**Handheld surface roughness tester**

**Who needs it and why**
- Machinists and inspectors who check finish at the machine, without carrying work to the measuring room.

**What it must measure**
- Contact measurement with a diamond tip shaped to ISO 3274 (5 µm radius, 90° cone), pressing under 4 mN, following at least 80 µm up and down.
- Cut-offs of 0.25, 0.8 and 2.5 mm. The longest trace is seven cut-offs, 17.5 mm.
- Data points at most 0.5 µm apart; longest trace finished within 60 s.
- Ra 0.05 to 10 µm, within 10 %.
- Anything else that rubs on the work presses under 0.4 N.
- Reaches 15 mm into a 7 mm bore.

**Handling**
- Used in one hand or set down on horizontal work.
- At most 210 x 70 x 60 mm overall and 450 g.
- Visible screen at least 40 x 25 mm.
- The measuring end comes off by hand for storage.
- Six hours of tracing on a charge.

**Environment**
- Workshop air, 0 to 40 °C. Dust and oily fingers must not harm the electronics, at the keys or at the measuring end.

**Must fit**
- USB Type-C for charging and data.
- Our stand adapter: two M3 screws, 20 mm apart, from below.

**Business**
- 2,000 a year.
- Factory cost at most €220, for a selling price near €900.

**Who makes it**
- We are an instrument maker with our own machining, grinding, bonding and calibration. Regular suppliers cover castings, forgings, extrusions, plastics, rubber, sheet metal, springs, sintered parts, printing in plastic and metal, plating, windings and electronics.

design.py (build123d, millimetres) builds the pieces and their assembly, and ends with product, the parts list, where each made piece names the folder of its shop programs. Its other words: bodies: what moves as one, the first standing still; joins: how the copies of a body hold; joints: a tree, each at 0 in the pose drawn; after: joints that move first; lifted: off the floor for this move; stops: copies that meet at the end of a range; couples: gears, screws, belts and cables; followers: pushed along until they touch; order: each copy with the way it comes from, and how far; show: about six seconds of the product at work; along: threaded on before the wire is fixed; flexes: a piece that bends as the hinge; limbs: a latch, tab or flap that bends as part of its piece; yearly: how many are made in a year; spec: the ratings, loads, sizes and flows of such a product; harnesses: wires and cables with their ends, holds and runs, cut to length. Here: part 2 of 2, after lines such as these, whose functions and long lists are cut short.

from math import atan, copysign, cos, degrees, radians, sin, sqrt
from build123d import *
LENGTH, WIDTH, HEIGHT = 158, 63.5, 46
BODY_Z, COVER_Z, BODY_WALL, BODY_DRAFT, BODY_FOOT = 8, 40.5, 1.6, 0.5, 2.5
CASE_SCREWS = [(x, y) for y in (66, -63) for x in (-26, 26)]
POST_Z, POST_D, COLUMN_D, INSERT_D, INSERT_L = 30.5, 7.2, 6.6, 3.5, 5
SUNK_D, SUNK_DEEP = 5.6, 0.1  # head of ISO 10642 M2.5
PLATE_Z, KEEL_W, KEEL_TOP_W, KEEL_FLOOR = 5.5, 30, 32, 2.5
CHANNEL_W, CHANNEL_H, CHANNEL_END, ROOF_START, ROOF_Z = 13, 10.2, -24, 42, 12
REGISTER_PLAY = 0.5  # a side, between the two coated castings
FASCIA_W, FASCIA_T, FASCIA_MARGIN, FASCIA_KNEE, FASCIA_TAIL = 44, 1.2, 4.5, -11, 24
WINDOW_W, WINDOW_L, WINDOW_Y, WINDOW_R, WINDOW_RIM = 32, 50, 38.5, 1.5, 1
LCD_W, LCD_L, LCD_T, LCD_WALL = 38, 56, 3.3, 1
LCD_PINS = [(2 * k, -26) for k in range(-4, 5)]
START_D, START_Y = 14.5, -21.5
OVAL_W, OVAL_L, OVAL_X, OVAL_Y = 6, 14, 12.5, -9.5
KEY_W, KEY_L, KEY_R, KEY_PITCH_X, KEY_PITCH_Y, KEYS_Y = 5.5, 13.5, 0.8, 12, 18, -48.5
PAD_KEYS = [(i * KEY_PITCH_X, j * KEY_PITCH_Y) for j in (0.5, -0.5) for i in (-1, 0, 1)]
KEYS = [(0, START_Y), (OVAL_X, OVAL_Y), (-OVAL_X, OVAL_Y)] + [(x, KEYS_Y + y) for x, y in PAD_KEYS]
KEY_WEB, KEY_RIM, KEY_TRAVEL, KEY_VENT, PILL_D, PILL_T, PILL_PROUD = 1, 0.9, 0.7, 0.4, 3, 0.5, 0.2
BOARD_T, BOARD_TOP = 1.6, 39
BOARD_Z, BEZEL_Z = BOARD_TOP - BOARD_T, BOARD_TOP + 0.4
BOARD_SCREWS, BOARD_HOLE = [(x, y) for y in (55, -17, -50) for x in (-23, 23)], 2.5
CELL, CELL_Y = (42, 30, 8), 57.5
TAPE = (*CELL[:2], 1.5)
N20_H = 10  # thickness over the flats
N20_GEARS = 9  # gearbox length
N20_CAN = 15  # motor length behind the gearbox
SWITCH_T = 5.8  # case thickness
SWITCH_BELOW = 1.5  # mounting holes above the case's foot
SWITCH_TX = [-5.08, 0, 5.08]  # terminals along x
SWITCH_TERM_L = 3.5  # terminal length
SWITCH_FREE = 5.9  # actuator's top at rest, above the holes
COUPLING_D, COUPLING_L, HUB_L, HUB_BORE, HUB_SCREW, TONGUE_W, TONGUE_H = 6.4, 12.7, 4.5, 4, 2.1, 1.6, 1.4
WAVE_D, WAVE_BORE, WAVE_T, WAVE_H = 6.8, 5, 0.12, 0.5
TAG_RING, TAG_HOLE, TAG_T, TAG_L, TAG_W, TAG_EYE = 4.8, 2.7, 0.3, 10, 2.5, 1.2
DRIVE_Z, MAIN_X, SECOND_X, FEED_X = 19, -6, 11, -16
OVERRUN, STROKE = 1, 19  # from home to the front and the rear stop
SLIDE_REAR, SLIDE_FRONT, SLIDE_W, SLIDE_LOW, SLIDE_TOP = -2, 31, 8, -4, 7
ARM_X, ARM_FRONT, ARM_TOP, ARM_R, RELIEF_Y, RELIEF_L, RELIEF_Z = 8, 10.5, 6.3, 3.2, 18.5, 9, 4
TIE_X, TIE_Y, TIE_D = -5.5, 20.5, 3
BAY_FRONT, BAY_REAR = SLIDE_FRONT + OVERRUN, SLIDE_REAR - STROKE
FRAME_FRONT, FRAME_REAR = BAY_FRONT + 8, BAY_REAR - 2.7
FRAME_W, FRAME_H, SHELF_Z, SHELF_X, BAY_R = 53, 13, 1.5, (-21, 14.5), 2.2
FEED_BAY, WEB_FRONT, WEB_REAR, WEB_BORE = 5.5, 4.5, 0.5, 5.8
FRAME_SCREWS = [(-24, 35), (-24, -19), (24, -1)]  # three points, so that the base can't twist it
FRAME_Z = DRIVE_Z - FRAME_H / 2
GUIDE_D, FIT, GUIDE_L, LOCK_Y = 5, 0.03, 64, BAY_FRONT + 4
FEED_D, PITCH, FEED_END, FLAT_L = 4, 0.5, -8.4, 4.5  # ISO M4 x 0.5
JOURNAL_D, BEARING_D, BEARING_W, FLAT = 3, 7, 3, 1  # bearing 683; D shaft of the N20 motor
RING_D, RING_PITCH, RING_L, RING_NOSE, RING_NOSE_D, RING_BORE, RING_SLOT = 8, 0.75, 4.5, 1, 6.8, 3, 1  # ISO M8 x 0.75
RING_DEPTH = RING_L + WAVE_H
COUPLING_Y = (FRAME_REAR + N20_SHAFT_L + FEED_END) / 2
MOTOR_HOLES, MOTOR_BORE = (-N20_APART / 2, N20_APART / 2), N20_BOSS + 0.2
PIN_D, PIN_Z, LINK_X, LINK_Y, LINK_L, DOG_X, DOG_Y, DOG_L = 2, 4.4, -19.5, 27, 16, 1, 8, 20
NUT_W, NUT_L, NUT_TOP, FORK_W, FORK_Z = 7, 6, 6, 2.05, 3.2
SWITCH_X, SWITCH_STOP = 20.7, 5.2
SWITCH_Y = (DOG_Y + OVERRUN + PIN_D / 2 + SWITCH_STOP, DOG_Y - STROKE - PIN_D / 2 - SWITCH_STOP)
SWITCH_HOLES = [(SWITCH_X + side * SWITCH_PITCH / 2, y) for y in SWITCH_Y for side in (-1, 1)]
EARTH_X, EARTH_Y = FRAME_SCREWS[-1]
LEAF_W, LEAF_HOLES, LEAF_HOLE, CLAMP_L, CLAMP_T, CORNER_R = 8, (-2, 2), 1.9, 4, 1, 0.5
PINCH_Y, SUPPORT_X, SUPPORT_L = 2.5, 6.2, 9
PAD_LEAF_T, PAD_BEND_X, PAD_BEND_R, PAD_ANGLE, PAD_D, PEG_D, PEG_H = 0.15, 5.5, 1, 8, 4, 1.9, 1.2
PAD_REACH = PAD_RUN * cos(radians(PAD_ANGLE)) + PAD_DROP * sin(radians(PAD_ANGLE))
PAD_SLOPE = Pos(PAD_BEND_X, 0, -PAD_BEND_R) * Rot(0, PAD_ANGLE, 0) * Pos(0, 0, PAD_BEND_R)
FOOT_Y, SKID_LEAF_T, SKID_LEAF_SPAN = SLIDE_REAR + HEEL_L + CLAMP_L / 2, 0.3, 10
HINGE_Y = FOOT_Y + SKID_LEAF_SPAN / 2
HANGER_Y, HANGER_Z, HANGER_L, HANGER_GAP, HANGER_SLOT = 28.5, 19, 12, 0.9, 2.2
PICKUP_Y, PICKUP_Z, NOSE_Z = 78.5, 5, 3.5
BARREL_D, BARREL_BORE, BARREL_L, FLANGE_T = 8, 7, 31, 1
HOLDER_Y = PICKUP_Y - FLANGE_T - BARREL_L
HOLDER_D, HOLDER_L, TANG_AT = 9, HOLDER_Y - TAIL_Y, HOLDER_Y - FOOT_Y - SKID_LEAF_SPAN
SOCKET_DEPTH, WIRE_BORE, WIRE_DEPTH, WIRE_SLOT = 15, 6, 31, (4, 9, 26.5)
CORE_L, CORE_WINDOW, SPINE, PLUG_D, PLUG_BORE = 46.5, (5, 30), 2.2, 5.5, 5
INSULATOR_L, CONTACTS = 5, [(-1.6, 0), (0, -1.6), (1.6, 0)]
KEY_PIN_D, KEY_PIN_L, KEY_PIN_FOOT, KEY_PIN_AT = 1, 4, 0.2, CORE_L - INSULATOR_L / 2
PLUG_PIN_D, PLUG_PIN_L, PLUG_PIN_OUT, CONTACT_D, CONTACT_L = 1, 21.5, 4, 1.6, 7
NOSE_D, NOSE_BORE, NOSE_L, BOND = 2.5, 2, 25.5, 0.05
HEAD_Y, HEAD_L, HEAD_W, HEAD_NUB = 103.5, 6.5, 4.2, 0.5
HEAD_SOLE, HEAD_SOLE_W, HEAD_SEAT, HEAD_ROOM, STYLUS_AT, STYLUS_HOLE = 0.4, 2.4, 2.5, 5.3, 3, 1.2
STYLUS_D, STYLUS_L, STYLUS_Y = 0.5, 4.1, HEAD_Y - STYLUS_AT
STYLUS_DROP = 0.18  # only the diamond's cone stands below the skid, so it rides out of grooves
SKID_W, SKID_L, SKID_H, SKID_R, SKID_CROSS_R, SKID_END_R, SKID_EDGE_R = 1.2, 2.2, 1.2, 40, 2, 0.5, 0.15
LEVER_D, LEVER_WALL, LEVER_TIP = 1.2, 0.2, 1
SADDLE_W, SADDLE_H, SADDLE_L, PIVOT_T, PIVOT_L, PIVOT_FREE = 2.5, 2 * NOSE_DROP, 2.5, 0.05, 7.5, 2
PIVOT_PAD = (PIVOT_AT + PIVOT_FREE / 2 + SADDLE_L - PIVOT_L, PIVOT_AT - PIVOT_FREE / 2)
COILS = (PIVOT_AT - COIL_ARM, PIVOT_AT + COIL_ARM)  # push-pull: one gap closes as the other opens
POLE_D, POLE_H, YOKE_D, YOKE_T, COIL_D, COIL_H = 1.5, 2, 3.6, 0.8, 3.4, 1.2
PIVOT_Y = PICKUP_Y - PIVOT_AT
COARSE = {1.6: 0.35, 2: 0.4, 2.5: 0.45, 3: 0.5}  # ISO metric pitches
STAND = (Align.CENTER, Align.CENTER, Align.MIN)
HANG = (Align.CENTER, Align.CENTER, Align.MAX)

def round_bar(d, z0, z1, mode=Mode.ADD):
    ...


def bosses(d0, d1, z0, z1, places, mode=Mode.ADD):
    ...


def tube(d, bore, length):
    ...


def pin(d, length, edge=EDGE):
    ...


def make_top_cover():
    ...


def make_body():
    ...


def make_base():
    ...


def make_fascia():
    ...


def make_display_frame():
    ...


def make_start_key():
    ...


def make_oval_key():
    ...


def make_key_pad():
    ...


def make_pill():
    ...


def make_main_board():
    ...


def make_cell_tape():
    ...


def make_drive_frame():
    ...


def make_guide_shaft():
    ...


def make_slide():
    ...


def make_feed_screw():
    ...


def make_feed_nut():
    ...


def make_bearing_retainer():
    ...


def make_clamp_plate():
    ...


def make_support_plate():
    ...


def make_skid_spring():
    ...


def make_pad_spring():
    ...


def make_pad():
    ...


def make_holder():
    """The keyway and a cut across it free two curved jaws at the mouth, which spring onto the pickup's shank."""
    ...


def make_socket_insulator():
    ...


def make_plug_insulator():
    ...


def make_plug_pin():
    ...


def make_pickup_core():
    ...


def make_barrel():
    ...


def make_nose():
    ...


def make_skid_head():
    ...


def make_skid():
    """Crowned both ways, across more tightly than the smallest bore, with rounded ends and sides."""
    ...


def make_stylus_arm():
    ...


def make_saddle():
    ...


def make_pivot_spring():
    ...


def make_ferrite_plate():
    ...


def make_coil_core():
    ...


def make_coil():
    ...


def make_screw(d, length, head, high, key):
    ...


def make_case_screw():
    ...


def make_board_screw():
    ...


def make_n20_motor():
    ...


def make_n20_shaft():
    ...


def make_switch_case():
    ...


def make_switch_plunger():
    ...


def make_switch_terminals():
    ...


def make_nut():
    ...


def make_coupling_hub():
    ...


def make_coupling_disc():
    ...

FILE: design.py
def make_wave_washer():
    rise, turns = (WAVE_H - WAVE_T) / 2, [radians(a) for a in range(0, 360, 10)]
    rims = [Edge.make_spline([(d / 2 * cos(a), d / 2 * sin(a), rise + rise * cos(3 * a)) for a in turns], periodic=True)
            for d in (WAVE_BORE, WAVE_D)]
    with BuildPart() as washer:
        extrude(Face.make_surface_from_curves(*rims), amount=WAVE_T, dir=(0, 0, 1))
    return washer.part


def make_solder_tag():
    with BuildPart() as tag:
        with BuildSketch():
            Circle(TAG_RING / 2)
            with Locations((TAG_L / 2, 0)):
                SlotOverall(TAG_L, TAG_W)
            Circle(TAG_HOLE / 2, mode=Mode.SUBTRACT)
            with Locations((TAG_L - TAG_W / 2, 0)):
                Circle(TAG_EYE / 2, mode=Mode.SUBTRACT)
        extrude(amount=TAG_T)
    return tag.part


def make_insert():
    with BuildPart() as insert:
        round_bar(INSERT_D, -INSERT_L, 0)
        round_bar(2.5, -INSERT_L, 0, Mode.SUBTRACT)
    return insert.part


def make_lcd():
    with BuildPart() as lcd:
        Box(LCD_W, LCD_L, LCD_T, align=STAND)
        with Locations(*LCD_PINS):
            Cylinder(0.3, 3, align=HANG)
    return lcd.part


def make_cell():
    with BuildPart() as cell:
        Box(*CELL, align=STAND)
        fillet(cell.edges().filter_by(Axis.X), 1.5)
    return cell.part


def make_contact():
    with BuildPart() as contact:
        round_bar(CONTACT_D, 0, CONTACT_L)
        round_bar(PLUG_PIN_D - 0.04, 0, PLUG_PIN_OUT + 0.5, Mode.SUBTRACT)
    return contact.part


def make_stylus():
    with BuildPart() as stylus:
        bosses(0.01, STYLUS_D, 0, STYLUS_D / 2, [(0, 0)])  # 90 degree diamond cone, ISO 3274
        round_bar(STYLUS_D, STYLUS_D / 2, STYLUS_L)
    return stylus.part


def rearward(x, y, z):
    return Location((x, y, z), (90, 0, 0))


def from_below(x, y, z):
    return Location((x, y, z), (180, 0, 0))


if __name__ == "__main__":
    oval, pill, guide, clamp = make_oval_key(), make_pill(), make_guide_shaft(), make_clamp_plate()
    plug_pin, contact, coil_core, coil = make_plug_pin(), make_contact(), make_coil_core(), make_coil()
    switch, plunger, terminals, insert = make_switch_case(), make_switch_plunger(), make_switch_terminals(), make_insert()
    outer_ring, inner_ring = tube(BEARING_D, 4.4, BEARING_W), tube(4.3, JOURNAL_D, BEARING_W)
    small_screw, switch_screw = make_screw(1.6, 4, 3, 1.6, 1.5), make_screw(2, 16, 3.8, 2, 1.5)
    frame_screw, case_screw = make_screw(2.5, 12, 4.5, 2.5, 2), make_case_screw()
    set_screw, board_screw, ferrite = make_screw(2.5, 3, 0, 0, 1.3), make_board_screw(), make_ferrite_plate()
    motor_face = Location((FEED_X, FRAME_REAR, DRIVE_Z), (-90, 0, 0))
    pad_seat = Pos(0, PINCH_Y, DRIVE_Z + SLIDE_TOP)
    switches = [from_below(SWITCH_X, SWITCH_Y[0], DRIVE_Z + SHELF_Z + SWITCH_T), Pos(SWITCH_X, SWITCH_Y[1], DRIVE_Z + SHELF_Z)]
    bearings = [rearward(FEED_X, y, DRIVE_Z) for y in (WEB_FRONT, BAY_FRONT + BEARING_W)]
    joint_rows, joint_z = (FOOT_Y, FOOT_Y + SKID_LEAF_SPAN), PICKUP_Z - SKID_LEAF_T - CLAMP_T
    support_z = DRIVE_Z - GUIDE_D / 2 - CLAMP_T
    socket, coupling = rearward(0, HOLDER_Y - SOCKET_DEPTH, PICKUP_Z), rearward(FEED_X, COUPLING_Y, DRIVE_Z)
    hub, nut = make_coupling_hub(), make_nut()
    assembly = Compound(children=[
        Location() * make_base(),  # Base-1
        Location() * make_body(),  # Body-1
        Location() * make_top_cover(),  # Top cover-1
        *[from_below(x, y, POST_Z) * insert for x, y in CASE_SCREWS],  # Insert
        *[from_below(x, y, PLATE_Z + SUNK_DEEP) * case_screw for x, y in CASE_SCREWS],  # Case screw
        Pos(0, 0, HEIGHT - FASCIA_T) * make_fascia(),  # Fascia-1
        Pos(0, WINDOW_Y, BEZEL_Z) * make_display_frame(),  # Display frame-1
        Pos(0, WINDOW_Y, BOARD_TOP) * make_lcd(),  # LCD-1
        Pos(*KEYS[0], BOARD_TOP) * make_start_key(),  # Start key-1
        Pos(*KEYS[1], BOARD_TOP) * oval,  # Power key-1
        Pos(*KEYS[2], BOARD_TOP) * oval,  # Parameter key-1
        Pos(0, KEYS_Y, BOARD_TOP) * make_key_pad(),  # Key pad-1
        *[Pos(x, y, BOARD_TOP + KEY_TRAVEL) * pill for x, y in KEYS],  # Carbon pill
        Pos(0, 0, BOARD_Z) * make_main_board(),  # Main board-1
        *[from_below(x, y, BOARD_Z) * board_screw for x, y in BOARD_SCREWS],  # Board screw
        Pos(0, CELL_Y, ROOF_Z) * make_cell_tape(),  # Cell tape-1
        Pos(0, CELL_Y, ROOF_Z + TAPE[2]) * make_cell(),  # Cell-1
        Pos(0, 0, DRIVE_Z) * make_drive_frame(),  # Drive frame-1
        Location((EARTH_X, EARTH_Y, DRIVE_Z + SHELF_Z), -90) * make_solder_tag(),  # Solder tag-1
        *[Pos(x, y, DRIVE_Z + SHELF_Z + z) * frame_screw for (x, y), z in zip(FRAME_SCREWS, (0, 0, TAG_T))],  # Frame screw
        *[rearward(x, FRAME_FRONT, DRIVE_Z) * guide for x in (MAIN_X, SECOND_X)],  # Guide shaft
        *[Pos(x, LOCK_Y, DRIVE_Z + (GUIDE_D - FIT) / 2 + 3) * set_screw for x in (MAIN_X, SECOND_X)],  # Set screw
        motor_face * Rot(0, 0, 90) * make_n20_motor(),  # Gear motor-1
        motor_face * Rot(0, 0, 180) * make_n20_shaft(),  # Motor shaft-1
        *[Location((FEED_X, BAY_REAR, DRIVE_Z + z), (-90, 0, 0)) * small_screw for z in MOTOR_HOLES],  # Small screw
        *[coupling * Rot(0, angle, 0) * Pos(0, 0, -COUPLING_L / 2) * hub for angle in (0, 180)],  # Coupling hub
        coupling * make_coupling_disc(),  # Coupling disc-1
        *[Pos(FEED_X, COUPLING_Y + side * (COUPLING_L / 2 - HUB_SCREW), DRIVE_Z + FLAT + 3) * set_screw for side in (1, -1)],  # Set screw
        rearward(FEED_X, BAY_FRONT, DRIVE_Z) * make_feed_screw(),  # Feed screw-1
        *[place * outer_ring for place in bearings],  # Bearing outer ring
        *[place * inner_ring for place in bearings],  # Bearing inner ring
        rearward(FEED_X, FRAME_FRONT - RING_L, DRIVE_Z) * make_wave_washer(),  # Wave washer-1
        rearward(FEED_X, FRAME_FRONT, DRIVE_Z) * make_bearing_retainer(),  # Bearing retainer-1
        Pos(FEED_X, LINK_Y, DRIVE_Z) * make_feed_nut(),  # Feed nut-1
        Pos(0, 0, DRIVE_Z) * make_slide(),  # Slide-1
        Location((LINK_X, LINK_Y, DRIVE_Z + PIN_Z), (0, 90, 0)) * pin(PIN_D, LINK_L, 0.2),  # Link rod-1
        Location((DOG_X, DOG_Y, DRIVE_Z + PIN_Z), (0, 90, 0)) * pin(PIN_D, DOG_L, 0.2),  # Switch pin-1
        Pos(SUPPORT_X, PINCH_Y, support_z) * make_support_plate(),  # Support plate-1
        *[from_below(SUPPORT_X, PINCH_Y + y, support_z) * small_screw for y in LEAF_HOLES],  # Small screw
        pad_seat * make_pad_spring(),  # Pad spring-1
        pad_seat * PAD_SLOPE * Pos(PAD_REACH, 0, 0) * make_pad(),  # Pad-1
        pad_seat * Pos(0, 0, PAD_LEAF_T) * clamp,  # Clamp plate-1
        *[pad_seat * Pos(0, y, PAD_LEAF_T + CLAMP_T) * small_screw for y in LEAF_HOLES],  # Small screw
        *[place * switch for place in switches],  # End switch
        *[place * plunger for place in switches],  # Switch plunger
        *[place * terminals for place in switches],  # Switch terminals
        *[Pos(x, y, DRIVE_Z + SHELF_Z + SWITCH_T) * switch_screw for x, y in SWITCH_HOLES],  # Switch screw
        *[from_below(x, y, FRAME_Z) * nut for x, y in SWITCH_HOLES],  # Switch nut
        Location((0, FOOT_Y, joint_z + CLAMP_T), 90) * make_skid_spring(),  # Skid spring-1
        *[Location((0, y, joint_z), 90) * clamp for y in joint_rows],  # Clamp plate
        *[from_below(x, y, joint_z) * small_screw for y in joint_rows for x in LEAF_HOLES],  # Small screw
        rearward(0, HOLDER_Y, PICKUP_Z) * make_holder(),  # Holder-1
        Pos(0, HANGER_Y, HANGER_Z) * make_screw(1.6, HANGER_L, 3, 1.6, 1.5),  # Hanger screw-1
        socket * make_socket_insulator(),  # Socket insulator-1
        *[socket * Pos(x, y) * contact for x, y in CONTACTS],  # Socket contact
        rearward(0, PICKUP_Y, PICKUP_Z) * make_pickup_core(),  # Pickup core-1
        rearward(0, PICKUP_Y - FLANGE_T, PICKUP_Z) * make_barrel(),  # Barrel-1
        rearward(0, PICKUP_Y - CORE_L + INSULATOR_L, PICKUP_Z) * make_plug_insulator(),  # Plug insulator-1
        *[rearward(x, PICKUP_Y - CORE_L - PLUG_PIN_OUT + PLUG_PIN_L, PICKUP_Z + z) * plug_pin for x, z in CONTACTS],  # Plug pin
        Pos(0, PICKUP_Y - KEY_PIN_AT, PICKUP_Z + KEY_PIN_FOOT) * pin(KEY_PIN_D, KEY_PIN_L, 0.1),  # Key pin-1
        *[Pos(0, PICKUP_Y - y, PICKUP_Z + SPINE) * coil_core for y in COILS],  # Coil core
        *[Pos(0, PICKUP_Y - y, PICKUP_Z + SPINE - YOKE_T - COIL_H) * coil for y in COILS],  # Coil
        rearward(0, HEAD_Y - HEAD_L + HEAD_SEAT, NOSE_Z) * make_nose(),  # Nose-1
        rearward(0, HEAD_Y, NOSE_Z) * make_skid_head(),  # Skid head-1
        Pos(0, HEAD_Y - SKID_L / 2, 0) * make_skid(),  # Skid-1
        Location((0, PICKUP_Y - PIVOT_PAD[0], PICKUP_Z), -90) * make_pivot_spring(),  # Pivot spring-1
        rearward(0, PIVOT_Y - PIVOT_FREE / 2, NOSE_Z) * make_saddle(),  # Saddle-1
        rearward(0, STYLUS_Y + LEVER_TIP, NOSE_Z) * make_stylus_arm(),  # Stylus arm-1
        *[rearward(0, PICKUP_Y - y, NOSE_Z) * ferrite for y in COILS],  # Ferrite plate
        Pos(0, STYLUS_Y, 0) * make_stylus(),  # Stylus-1
    ])


def made(folder, material, finish, **more):
    return {"folder": folder, "material": material, "finish": finish, **more}


def unit(name, material, finish, grams, **more):
    return {"bought": name, "material": material, "finish": finish, "grams": grams, **more}


def thread(male, d, pitch, start, end):
    return {"male": male, "d": d, "pitch": pitch, "from": start, "to": end}


def copies(name, first, last):
    return [f"{name}-{k}" for k in range(first, last + 1)]


def put(what, way, travel):
    return {"put": [what] if isinstance(what, str) else what, "from": way, "travel": travel}


def key_limb(name, of, x, y, width, length, number):
    reach, margin = 35, 0.02
    return {"name": name, "of": of, "with": [f"Carbon pill-{number}"],
            "box": [[x - width / 2 - margin, y - length / 2 - margin, 0.5], [x + width / 2 + margin, y + length / 2 + margin, 9]],
            "at": [KEYS[number - 1][0] - reach, KEYS[number - 1][1], BOARD_TOP + 2.5], "axis": [0, 1, 0],
            "range": [0, degrees(KEY_TRAVEL / reach)]}


def wire_end(on, by, at, out, **more):
    return {"on": on, "by": by, "at": at, "out": out, **more}


def plug(ref, **more):
    return {"board": "Main board-1", "ref": ref, **more}


def switch_end(number, way):
    y, z = SWITCH_Y[number - 1] + way[1] * (SWITCH_BELOW + SWITCH_TERM_L), DRIVE_Z + PIN_Z
    pins = {name: [SWITCH_X + x, y, z] for name, x in zip(("COM", "NC"), SWITCH_TX[::2])}
    return wire_end(f"Switch terminals-{number}", "solder", [SWITCH_X, y, z], way, pins=pins)


def switch_wires(net):
    return [[net, "switch.NC", "board.1", "AWG30 yellow", 0.002], ["GND", "switch.COM", "board.2", "AWG30 black", 0.002]]


UP, DOWN, AHEAD, BEHIND, LEFT, RIGHT = [0, 0, 1], [0, 0, -1], [0, 1, 0], [0, -1, 0], [-1, 0, 0], [1, 0, 0]
MOTOR = "micro metal gear motor N20, 6 V, 300 rpm, encoder"
SWITCH = "subminiature microswitch 12.8 x 6.5 x 5.8, sealed to IP67, gold contacts, 0.1 A 30 V, PCB"
COUPLING = "miniature Oldham coupling 6.4 x 12.7, bores 3, 0.06 N m, for 0.3 mm offset"
TURN = 360 / PITCH  # degrees of the motor for a millimetre
SKID_LIFT = degrees(atan((CHANNEL_H - PICKUP_Z - BARREL_D / 2) / (LENGTH / 2 - BODY_FOOT - REGISTER_PLAY - HINGE_Y)))
SKID_FALL = degrees(atan(HANGER_GAP / (HANGER_Y + 1 - HINGE_Y)))
STYLUS_FALL = degrees(atan(STYLUS_DROP / (STYLUS_Y + LEVER_TIP - PIVOT_Y)))
STYLUS_LIFT = degrees(atan((NOSE_BORE - LEVER_D) / 2 / (HEAD_Y - HEAD_L + HEAD_SEAT - PIVOT_Y)))
BRIDGE = ("COIL_A", "TAP", "COIL_B")
PIN_TAIL_Y, CONTACT_TAIL_Y = PICKUP_Y - CORE_L - PLUG_PIN_OUT + PLUG_PIN_L, HOLDER_Y - SOCKET_DEPTH - CONTACT_L
COIL_Z = PICKUP_Z + SPINE - YOKE_T - COIL_H / 2

product = {
    "name": "Handheld surface roughness tester",
    "yearly": 2000,
    "pieces": {
        "Base": made("base", "aluminium A380", "black paint"),
        "Body": made("body", "aluminium A380", "#8f918f paint"),
        "Top cover": made("top_cover", "ABS", "#1b1b1e plastic"),
        "Fascia": made("fascia", "acrylic", "#101012 clear"),  # clear, and printed black behind round the window
        "Display frame": made("display_frame", "ABS", "white plastic"),
        "Start key": made("start_key", "silicone", "#1747c8 plastic"),
        "Power key": made("oval_key", "silicone", "#1c62e0 plastic"),
        "Parameter key": made("oval_key", "silicone", "#e03c28 plastic"),
        "Key pad": made("key_pad", "silicone", "#c9c9c0 plastic"),
        "Carbon pill": made("carbon_pill", "silicone", "black rubber"),  # a carbon-filled, conductive grade
        "Main board": made("main_board", "FR4", "green plastic"),  # lacquered except at its contacts
        "Cell tape": made("cell_tape", "foam", "grey foam"),
        "Drive frame": made("drive_frame", "aluminium 6061-T6", "aluminium", threads=[
            thread(False, RING_D, RING_PITCH, [FEED_X, FRAME_FRONT, 0], [FEED_X, FRAME_FRONT - RING_DEPTH, 0])]),
        "Guide shaft": made("guide_shaft", "stainless steel 420", "steel"),
        "Slide": made("slide", "phosphor bronze", "bronze"),
        "Feed screw": made("feed_screw", "stainless steel 303", "stainless steel", threads=[
            thread(True, FEED_D, PITCH, [0, 0, 0], [0, 0, BAY_FRONT - WEB_FRONT])]),
        "Feed nut": made("feed_nut", "brass C360", "brass", threads=[
            thread(False, FEED_D, PITCH, [0, NUT_L / 2, 0], [0, -NUT_L / 2, 0])]),
        "Bearing retainer": made("bearing_retainer", "brass C360", "brass", threads=[
            thread(True, RING_D, RING_PITCH, [0, 0, 0], [0, 0, RING_L - RING_NOSE])]),
        "Support plate": made("support_plate", "stainless steel 304", "stainless steel"),
        "Clamp plate": made("clamp_plate", "stainless steel 304", "stainless steel"),
        "Pad spring": made("pad_spring", "stainless spring steel 301", "stainless steel", flexible=True),
        "Pad": made("pad", "acetal (POM)", "white plastic"),
        "Skid spring": made("skid_spring", "stainless spring steel 301", "stainless steel", flexible=True),
        "Holder": made("holder", "stainless steel 303", "stainless steel"),
        "Socket insulator": made("socket_insulator", "PEEK", "#b9a98c plastic"),
        "Pickup core": made("pickup_core", "stainless steel 303", "stainless steel"),
        "Barrel": made("barrel", "stainless steel 304", "stainless steel"),
        "Plug insulator": made("plug_insulator", "PEEK", "#b9a98c plastic"),
        "Plug pin": made("plug_pin", "brass C360", "gold"),
        "Coil core": made("coil_core", "ceramic ferrite MnZn", "dark grey ceramic"),
        "Coil": made("coil", "copper winding", "copper"),
        "Nose": made("nose", "stainless steel 304", "stainless steel"),
        "Skid head": made("skid_head", "stainless steel 303", "stainless steel"),
        "Skid": made("skid", "tungsten carbide", "steel"),
        "Pivot spring": made("pivot_spring", "phosphor bronze", "bronze", flexible=True),
        "Saddle": made("saddle", "aluminium 6061-T6", "aluminium"),
        "Stylus arm": made("stylus_arm", "aluminium 6061-T6", "aluminium"),
        "Ferrite plate": made("ferrite_plate", "ceramic ferrite MnZn", "dark grey ceramic"),
        "Stylus": unit("diamond stylus, 5 um tip, 90 degrees, shank 0.5", "stainless steel", "steel", 0.006),
        "Socket contact": unit("pin receptacle with spring clip, for 1 mm pins, gold-plated", "brass", "gold", 0.08),
        "LCD": unit("graphic LCD 128 x 64, SPI, 3.3 V, LED backlight 20 mA, 56 x 38", "glass", "#b2bca6 plastic", 16),
        "Cell": unit("rechargeable lithium-ion pouch cell 803040, 3.7 V, 1 Ah, with protection board and 10k thermistor",
                     "cell in aluminium foil", "aluminium", 18.4),
        "Gear motor": unit(MOTOR, "steel", "zinc steel", 10.5,  # its encoder is lacquered like the main board
                           threads=[thread(False, 1.6, 0.35, [x, 0, 0], [x, 0, -1.5]) for x in MOTOR_HOLES]),
        "Motor shaft": unit(MOTOR, "steel", "steel", 1.5),
        "Coupling hub": unit(COUPLING, "brass", "brass", 0.9, threads=[
            thread(False, 2.5, COARSE[2.5], [0, COUPLING_D / 2, HUB_SCREW], [0, FLAT, HUB_SCREW])]),
        "Coupling disc": unit(COUPLING, "acetal", "black plastic", 0.13),
        "Wave washer": unit("wave spring washer for bearing 683, 6.8 x 5 x 0.12, 7 N", "spring steel", "bright steel", 0.016,
                            flexible=True),
        "Solder tag": unit("solder tag M2.5, straight", "brass, tinned", "tinned", 0.076),
        "End switch": unit(SWITCH, "pbt", "black plastic", 0.45),
        "Switch terminals": unit(SWITCH, "brass", "silver-plated", 0.066),
        "Switch plunger": unit(SWITCH, "pbt", "red plastic", 0.01),
        "Bearing outer ring": {"bought": "BEARING 683"},
        "Bearing inner ring": {"bought": "BEARING 683"},
        "Link rod": unit("hardened dowel pin 2 m6 x 16, steel, ISO 8734", "hardened steel, 60 HRC", "ground steel", 0.39),
        "Switch pin": {"bought": "ISO2338 2x20"},
        "Insert": {"bought": "INSERT M2.5x5"},
        "Case screw": {"bought": "ISO10642 M2.5x30"},
        "Frame screw": {"bought": "ISO4762 M2.5x12"},
        "Key pin": {"bought": "ISO2338 1x4"},
        "Switch screw": {"bought": "ISO4762 M2x16"},
        "Switch nut": {"bought": "ISO4032 M2"},
        "Hanger screw": {"bought": "ISO4762 M1.6x12"},  # set on a feeler, with thread lock
        "Small screw": {"bought": "ISO4762 M1.6x4"},
        "Set screw": {"bought": "ISO4026 M2.5x3"},  # with thread lock, like the retainer and the small screws
        "Board screw": {"bought": "TAPPING 2.2x6.5"},
    },
    "bodies": {
        "case": ["Base-1"],
        # The coupling's disc slides on the tongues of its hubs
        "spindle": ["Motor shaft-1", *copies("Coupling hub", 1, 2), "Coupling disc-1", "Feed screw-1", *copies("Set screw", 3, 4),
                    *copies("Bearing inner ring", 1, 2)],
        # The nut floats across the screw's axis on the link rod
        "slide": ["Slide-1", "Feed nut-1", "Link rod-1", "Switch pin-1", "Support plate-1", "Pad spring-1", "Pad-1",
                  "Skid spring-1", *copies("Clamp plate", 1, 2), *copies("Small screw", 3, 8)],
        "pickup": ["Holder-1", "Clamp plate-3", *copies("Small screw", 9, 10), "Socket insulator-1",
                   *copies("Socket contact", 1, 3), "Pickup core-1", "Barrel-1", "Plug insulator-1", *copies("Plug pin", 1, 3),
                   *copies("Coil core", 1, 2), *copies("Coil", 1, 2), "Hanger screw-1", "Key pin-1",
                   "Nose-1", "Skid head-1", "Skid-1", "Pivot spring-1"],
        "stylus": ["Saddle-1", "Stylus arm-1", *copies("Ferrite plate", 1, 2), "Stylus-1"],
        "front plunger": ["Switch plunger-1"],
        "rear plunger": ["Switch plunger-2"],
    },
    "joins": [
        ["Fascia-1", "Top cover-1", "glue"], ["Display frame-1", "Top cover-1", "glue"],
        ["LCD-1", "Main board-1", "solder"], ["LCD-1", "Main board-1", "glue"],
        ["Cell tape-1", "Base-1", "glue"], ["Cell-1", "Cell tape-1", "glue"],
        *[[name, "Top cover-1", "press"] for name in copies("Insert", 1, 4)],  # knurled and melted in
        ["Link rod-1", "Slide-1", "glue"], ["Switch pin-1", "Slide-1", "glue"],
        ["Socket insulator-1", "Holder-1", "glue"], ["Plug insulator-1", "Pickup core-1", "glue"],
        *[[name, "Socket insulator-1", "glue"] for name in copies("Socket contact", 1, 3)],
        *[[name, "Plug insulator-1", "glue"] for name in copies("Plug pin", 1, 3)],
        *[[f"Plug pin-{k}", f"Socket contact-{k}", "clamp"] for k in (1, 2, 3)], ["Pickup core-1", "Holder-1", "clamp"],
        *[[name, "Pickup core-1", "glue"] for name in ("Barrel-1", "Nose-1", "Key pin-1", "Pivot spring-1", "Coil core-1", "Coil core-2")],
        *[[f"Coil-{k}", f"Coil core-{k}", "glue"] for k in (1, 2)],
        ["Skid head-1", "Nose-1", "glue"], ["Skid-1", "Skid head-1", "glue"], ["Pivot spring-1", "Saddle-1", "glue"],
        *[[name, "Stylus arm-1", "glue"] for name in ("Saddle-1", *copies("Ferrite plate", 1, 2), "Stylus-1")],
    ],
    "joints": [
        {"name": "motor", "type": "hinge", "on": "case", "moves": "spindle", "at": [FEED_X, WEB_FRONT, DRIVE_Z],
         "axis": AHEAD, "range": [-OVERRUN * TURN, STROKE * TURN]},
        {"name": "traverse", "type": "slide", "on": "case", "moves": "slide", "at": [MAIN_X, ARM_FRONT, DRIVE_Z],
         "axis": BEHIND, "range": [-OVERRUN, STROKE]},
        # Off the work the pickup sinks 1.9 degrees, to just above its stop.
        {"name": "skid", "type": "hinge", "on": "slide", "moves": "pickup", "at": [0, HINGE_Y, PICKUP_Z - SKID_LEAF_T / 2],
         "axis": RIGHT, "range": [-SKID_FALL, SKID_LIFT], "flexes": "Skid spring-1", "lifted": True},
        {"name": "stylus", "type": "hinge", "on": "pickup", "moves": "stylus", "at": [0, PIVOT_Y, PICKUP_Z],
         "axis": RIGHT, "range": [-STYLUS_FALL, STYLUS_LIFT], "flexes": "Pivot spring-1", "lifted": True},
        *[{"name": f"{end} switch", "type": "slide", "on": "case", "moves": f"{end} plunger", "axis": way,
           "at": [SWITCH_X - 1.5, y, DRIVE_Z + PIN_Z], "range": [0, SWITCH_FREE - SWITCH_STOP]}
          for end, y, way in zip(("front", "rear"), SWITCH_Y, (AHEAD, BEHIND))],
    ],
    "stops": [
        {"joint": "traverse", "at": -OVERRUN, "between": ["Slide-1", "Drive frame-1"]},
        {"joint": "traverse", "at": STROKE, "between": ["Slide-1", "Drive frame-1"]},
        {"joint": "skid", "at": SKID_LIFT, "between": ["Barrel-1", "Base-1"]},
        {"joint": "skid", "at": -SKID_FALL, "between": ["Hanger screw-1", "Slide-1"]},
        {"joint": "stylus", "at": -STYLUS_FALL, "between": ["Stylus arm-1", "Skid head-1"]},
        {"joint": "stylus", "at": STYLUS_LIFT, "between": ["Stylus arm-1", "Nose-1"]},
    ],
    "couples": [{"follows": "traverse", "drive": "motor", "ratio": 1 / TURN, "between": ["Feed nut-1", "Feed screw-1"]}],
    "followers": [{"joint": f"{end} switch", "between": [f"Switch plunger-{k}", "Switch pin-1"], "toward": -1}
                  for k, end in ((1, "front"), (2, "rear"))],
    "limbs": [
        key_limb("start", "Start key-1", 0, 0, START_D, START_D, 1),
        key_limb("power", "Power key-1", 0, 0, OVAL_W, OVAL_L, 2),
        key_limb("parameter", "Parameter key-1", 0, 0, OVAL_W, OVAL_L, 3),
        *[key_limb(f"key {k + 1}", "Key pad-1", x, y, KEY_W, KEY_L, k + 4) for k, (x, y) in enumerate(PAD_KEYS)],
    ],
    "harnesses": [  # long enough to plug in with the cover lifted
        # The leads are the coils' own enamelled 0.04 wire
        {"name": "Coil leads", "after": "@coil 2",
         "ends": {**{f"coil{k}": wire_end(f"Coil-{k}", "lead", [side * (COIL_D / 2 + 0.3), PICKUP_Y - y, COIL_Z - 0.2], BEHIND,
                                          row=DOWN, pitch=0.5) for k, y, side in zip((1, 2), COILS, (-1, 1))},
                  **{f"pin{k}": wire_end(f"Plug pin-{k}", "solder", [x, PIN_TAIL_Y, PICKUP_Z + z], AHEAD)
                     for k, (x, z) in enumerate(CONTACTS, 1)}},
         "runs": [["coil1", 22, [-2.7, 65, 5.7], [-2.7, 55, 5.7], "pin1"], ["coil1", 23, [-2.7, 65, 5], [-2.7, 53, 4.5], "pin2"],
                  ["coil2", 6, "pin2"], ["coil2", 5, "pin3"]],
         "wires": [[net, a, b, "AWG44 red", 0.003] for net, a, b in (
             ("COIL_A", "coil1.1", "pin1.1"), ("TAP", "coil1.2", "pin2.1"), ("TAP", "coil2.2", "pin2.1"), ("COIL_B", "coil2.1", "pin3.1"))]},
        # The fourth wire earths the holder, and through its jaws the barrel and nose, which screen the coils.
        {"name": "Pickup lead", "after": "Hanger screw-1",
         "ends": {"socket": wire_end("Socket contact-2", "solder", [0, CONTACT_TAIL_Y, PICKUP_Z - 0.5], BEHIND,
                                     pins={net: [x, CONTACT_TAIL_Y, PICKUP_Z + z] for net, (x, z) in zip(BRIDGE, CONTACTS)}),
                  "holder": wire_end("Holder-1", "solder", [0, HOLDER_Y - WIRE_DEPTH - 2, PICKUP_Z + HOLDER_D / 2], UP),
                  "board": plug("J3")},
         "holds": {"slot": {"by": "glue", "on": "Holder-1", "at": [0, HOLDER_Y - WIRE_DEPTH + 1.2, PICKUP_Z + HOLDER_D / 2], "along": UP},
                   "branch": {"at": [0.5, 15.5, 19], "along": UP},
                   "slide": {"tie": "Slide-1", "at": [TIE_X + 2.5, TIE_Y, DRIVE_Z + SLIDE_TOP + 1], "along": AHEAD}},
         "runs": [["socket", 11, "slot", 9, "branch", 17, [-1.5, 15, 27], "slide"], ["holder", 10, "branch"],
                  {"via": ["slide", 72, [-4, 48, 27], [-10, 57, 31], [-17, 48, 34], "board"], "cover": "twisted"}],
         "wires": [*[[net, f"socket.{net}", f"board.{k}", f"AWG32 silicone {colour}", 0.003]
                     for k, net, colour in zip((1, 2, 3), BRIDGE, ("red", "white", "blue"))],
                   ["GND", "holder.1", "board.4", "AWG32 silicone black", 0.001]]},
        {"name": "Motor lead", "after": "@drive",
         "ends": {"motor": wire_end("Gear motor-1", "lead", [FEED_X + N20_H / 2, FRAME_REAR - N20_GEARS - N20_CAN - 2.5, DRIVE_Z],
                                    RIGHT, row=UP, pitch=1), "board": plug("J4")},
         "runs": [["motor", 78, [3, -56, 14], [11, -54, 23], [8, -38, 32], "board"]],
         "wires": [[net, f"motor.{k}", f"board.{k}", f"AWG30 {colour}", 0.1] for k, (net, colour) in enumerate(
             {"MOTOR_A": "red", "MOTOR_B": "white", "+3V3S": "blue", "ENC_A": "yellow", "ENC_B": "green", "GND": "black"}.items(), 1)]},
        {"name": "Home switch lead", "after": "Switch nut-4", "ends": {"switch": switch_end(1, AHEAD), "board": plug("J5")},
         "runs": [["switch", 74, [18, 50, 24], [14, 55, 29], "board"]], "wires": switch_wires("HOME")},
        # The third wire earths the frame, and through bare pads and screws the base and body.
        {"name": "End switch lead", "after": "Frame screw-3",
         "ends": {"switch": switch_end(2, BEHIND), "board": plug("J6"),
                  "tag": wire_end("Solder tag-1", "solder", [EARTH_X, EARTH_Y - TAG_L + TAG_W, DRIVE_Z + SHELF_Z + TAG_T], UP)},
         "holds": {"branch": {"at": [22, -36, 23], "along": BEHIND}},
         "runs": [["switch", 14, "branch", 58, [20, -58, 28], [16, -46, 35], "board"], ["tag", 38, [24, -14, 30], [23, -24, 28], "branch"]],
         "wires": [*switch_wires("END"), ["GND", "tag.1", "board.3", "AWG28 green", 0.001]]},
        {"name": "Cell lead", "after": "Cell-1",
         "ends": {"cell": wire_end("Cell-1", "lead", [-CELL[0] / 2, CELL_Y, ROOF_Z + TAPE[2] + CELL[2] / 2], LEFT, row=AHEAD, pitch=1.2),
                  "board": plug("J2")},
         "runs": [["cell", 84, [-25, 59, 23], [-16, 69, 24], [10, 72, 27], [17, 66, 33], "board"]],
         "wires": [["CELL", "cell.1", "board.1", "AWG26 red", 0.4], ["NTC", "cell.2", "board.2", "AWG26 white", 0.001],
                   ["GND", "cell.3", "board.3", "AWG26 black", 0.4]]},
    ],
    "spec": {"size": [WIDTH, 183, 47.5], "grams": 400, "volts": 3.7, "watts": 0.5,
             "work": [{"drive": "motor", "by": "motor", "out": "traverse", "travel": OVERRUN + STROKE, "newtons": 3, "rated": 10}],
             "mates": [["Base-1", "M3"]]},
    "order": [
        *[{"group": f"coil {k}", "steps": [{"put": [f"Coil core-{k}"]}, put(f"Coil-{k}", DOWN, 5)]} for k in (1, 2)],
        # Saddle and arm cure while a stepped pin through the head's cross hole holds the arm's tip centred and upright.
        # The coils are bonded on feelers, to a balanced bridge, and the stylus with its tip and the skid on one flat.
        {"group": "pickup", "steps": [
            {"put": ["Pickup core-1"]}, put("Plug insulator-1", BEHIND, 10), put(copies("Plug pin", 1, 3), BEHIND, 22),
            put("Nose-1", AHEAD, 10), put("Pivot spring-1", DOWN, 10), put("Saddle-1", DOWN, 10), put("Stylus arm-1", AHEAD, 50),
            put("Skid head-1", AHEAD, 10), {"put": copies("Ferrite plate", 1, 2), "path": [[0, 0, 1], [10, 0, 0]]},
            put("@coil 1", LEFT, 10), put("@coil 2", RIGHT, 10), put("Skid-1", DOWN, 5), put("Stylus-1", DOWN, 8),
            put("Barrel-1", BEHIND, 55), put("Key pin-1", UP, 8)]},
        {"group": "slide", "steps": [
            {"put": ["Slide-1"]}, put("Link rod-1", LEFT, 15), put("Switch pin-1", RIGHT, 15),
            put("Support plate-1", DOWN, 15), put(copies("Small screw", 3, 4), DOWN, 20)]},
        {"group": "holder", "steps": [
            {"put": ["Holder-1"]}, put("Socket insulator-1", AHEAD, 15), put(copies("Socket contact", 1, 3), AHEAD, 20),
            put("Skid spring-1", DOWN, 10), put("Clamp plate-3", DOWN, 10), put(copies("Small screw", 9, 10), DOWN, 10)]},

        {"group": "drive", "steps": [
            {"put": ["Drive frame-1"]}, put(["Gear motor-1", "Motor shaft-1"], BEHIND, 15),
            {"put": ["Small screw-1"], "path": [[0, 5, 0], [0, 0, -10]]},
            {"put": ["Small screw-2"], "path": [[0, 5, 0], [0, 0, 10]]},
            {"put": [*copies("Coupling hub", 1, 2), "Coupling disc-1"], "path": [[0, HUB_BORE, 0], [0, 0, 15]]},
            put(["Bearing outer ring-1", "Bearing inner ring-1"], AHEAD, 45), put("Feed nut-1", UP, 15),
            put("Feed screw-1", AHEAD, 55), put(["Bearing outer ring-2", "Bearing inner ring-2"], AHEAD, 12),
            put("Wave washer-1", AHEAD, 10), put("Bearing retainer-1", AHEAD, 10), put(copies("Set screw", 3, 4), UP, 10),
            put("@slide", UP, 25),
            put(copies("Guide shaft", 1, 2), AHEAD, 70), put(copies("Set screw", 1, 2), UP, 10),
            put("Pad-1", UP, 10), put("Pad spring-1", [sin(radians(PAD_ANGLE)), 0, cos(radians(PAD_ANGLE))], 10),
            put("Clamp plate-1", UP, 10), put(copies("Small screw", 5, 6), UP, 10),
            *[put([f"End switch-{k}", f"Switch plunger-{k}", f"Switch terminals-{k}"], UP, 12) for k in (1, 2)],
            put(copies("Switch screw", 1, 4), UP, 20), put(copies("Switch nut", 1, 4), DOWN, 10),
            put("@holder", DOWN, 15), put("Clamp plate-2", DOWN, 10), put(copies("Small screw", 7, 8), DOWN, 10),
            put("Hanger screw-1", UP, 25)]},
        {"group": "board", "steps": [{"put": ["Main board-1"]}, put("LCD-1", UP, 10)]},
        {"group": "cover", "steps": [
            {"put": ["Top cover-1"]}, put(copies("Insert", 1, 4), DOWN, 10), put("Fascia-1", UP, 10), put("Display frame-1", DOWN, 20),
            put(["Start key-1", "Carbon pill-1"], DOWN, 20), put(["Power key-1", "Carbon pill-2"], DOWN, 20),
            put(["Parameter key-1", "Carbon pill-3"], DOWN, 20), put(["Key pad-1", *copies("Carbon pill", 4, 9)], DOWN, 20),
            put("@board", DOWN, 20), put(copies("Board screw", 1, 6), DOWN, 15)]},
        {"put": ["Base-1"]}, put("Body-1", UP, 10), {"put": ["@drive"], "path": [[0, -5, 0], [0, 0, 45]]}, put("Solder tag-1", UP, 25),
        put(copies("Frame screw", 1, 3), UP, 35),
        put("Cell tape-1", UP, 30), put("Cell-1", UP, 30), put("@cover", UP, 20),
        put(copies("Case screw", 1, 4), DOWN, 40), put("@pickup", AHEAD, 55),
    ],
    "show": [
        {"move": {"power": 1.1}, "seconds": 0.3}, {"move": {"power": 0}, "light": True, "seconds": 0.3},
        {"move": {"start": 1.1}, "seconds": 0.3}, {"move": {"start": 0}, "seconds": 0.3},
        *[{"move": {"motor": 3.5 * k * TURN, "stylus": 0.15 * (k % 2)}, "seconds": 0.7, "steady": True} for k in range(1, 6)],
        {"move": {"motor": 0, "stylus": 0}, "seconds": 1.5},
    ],
}
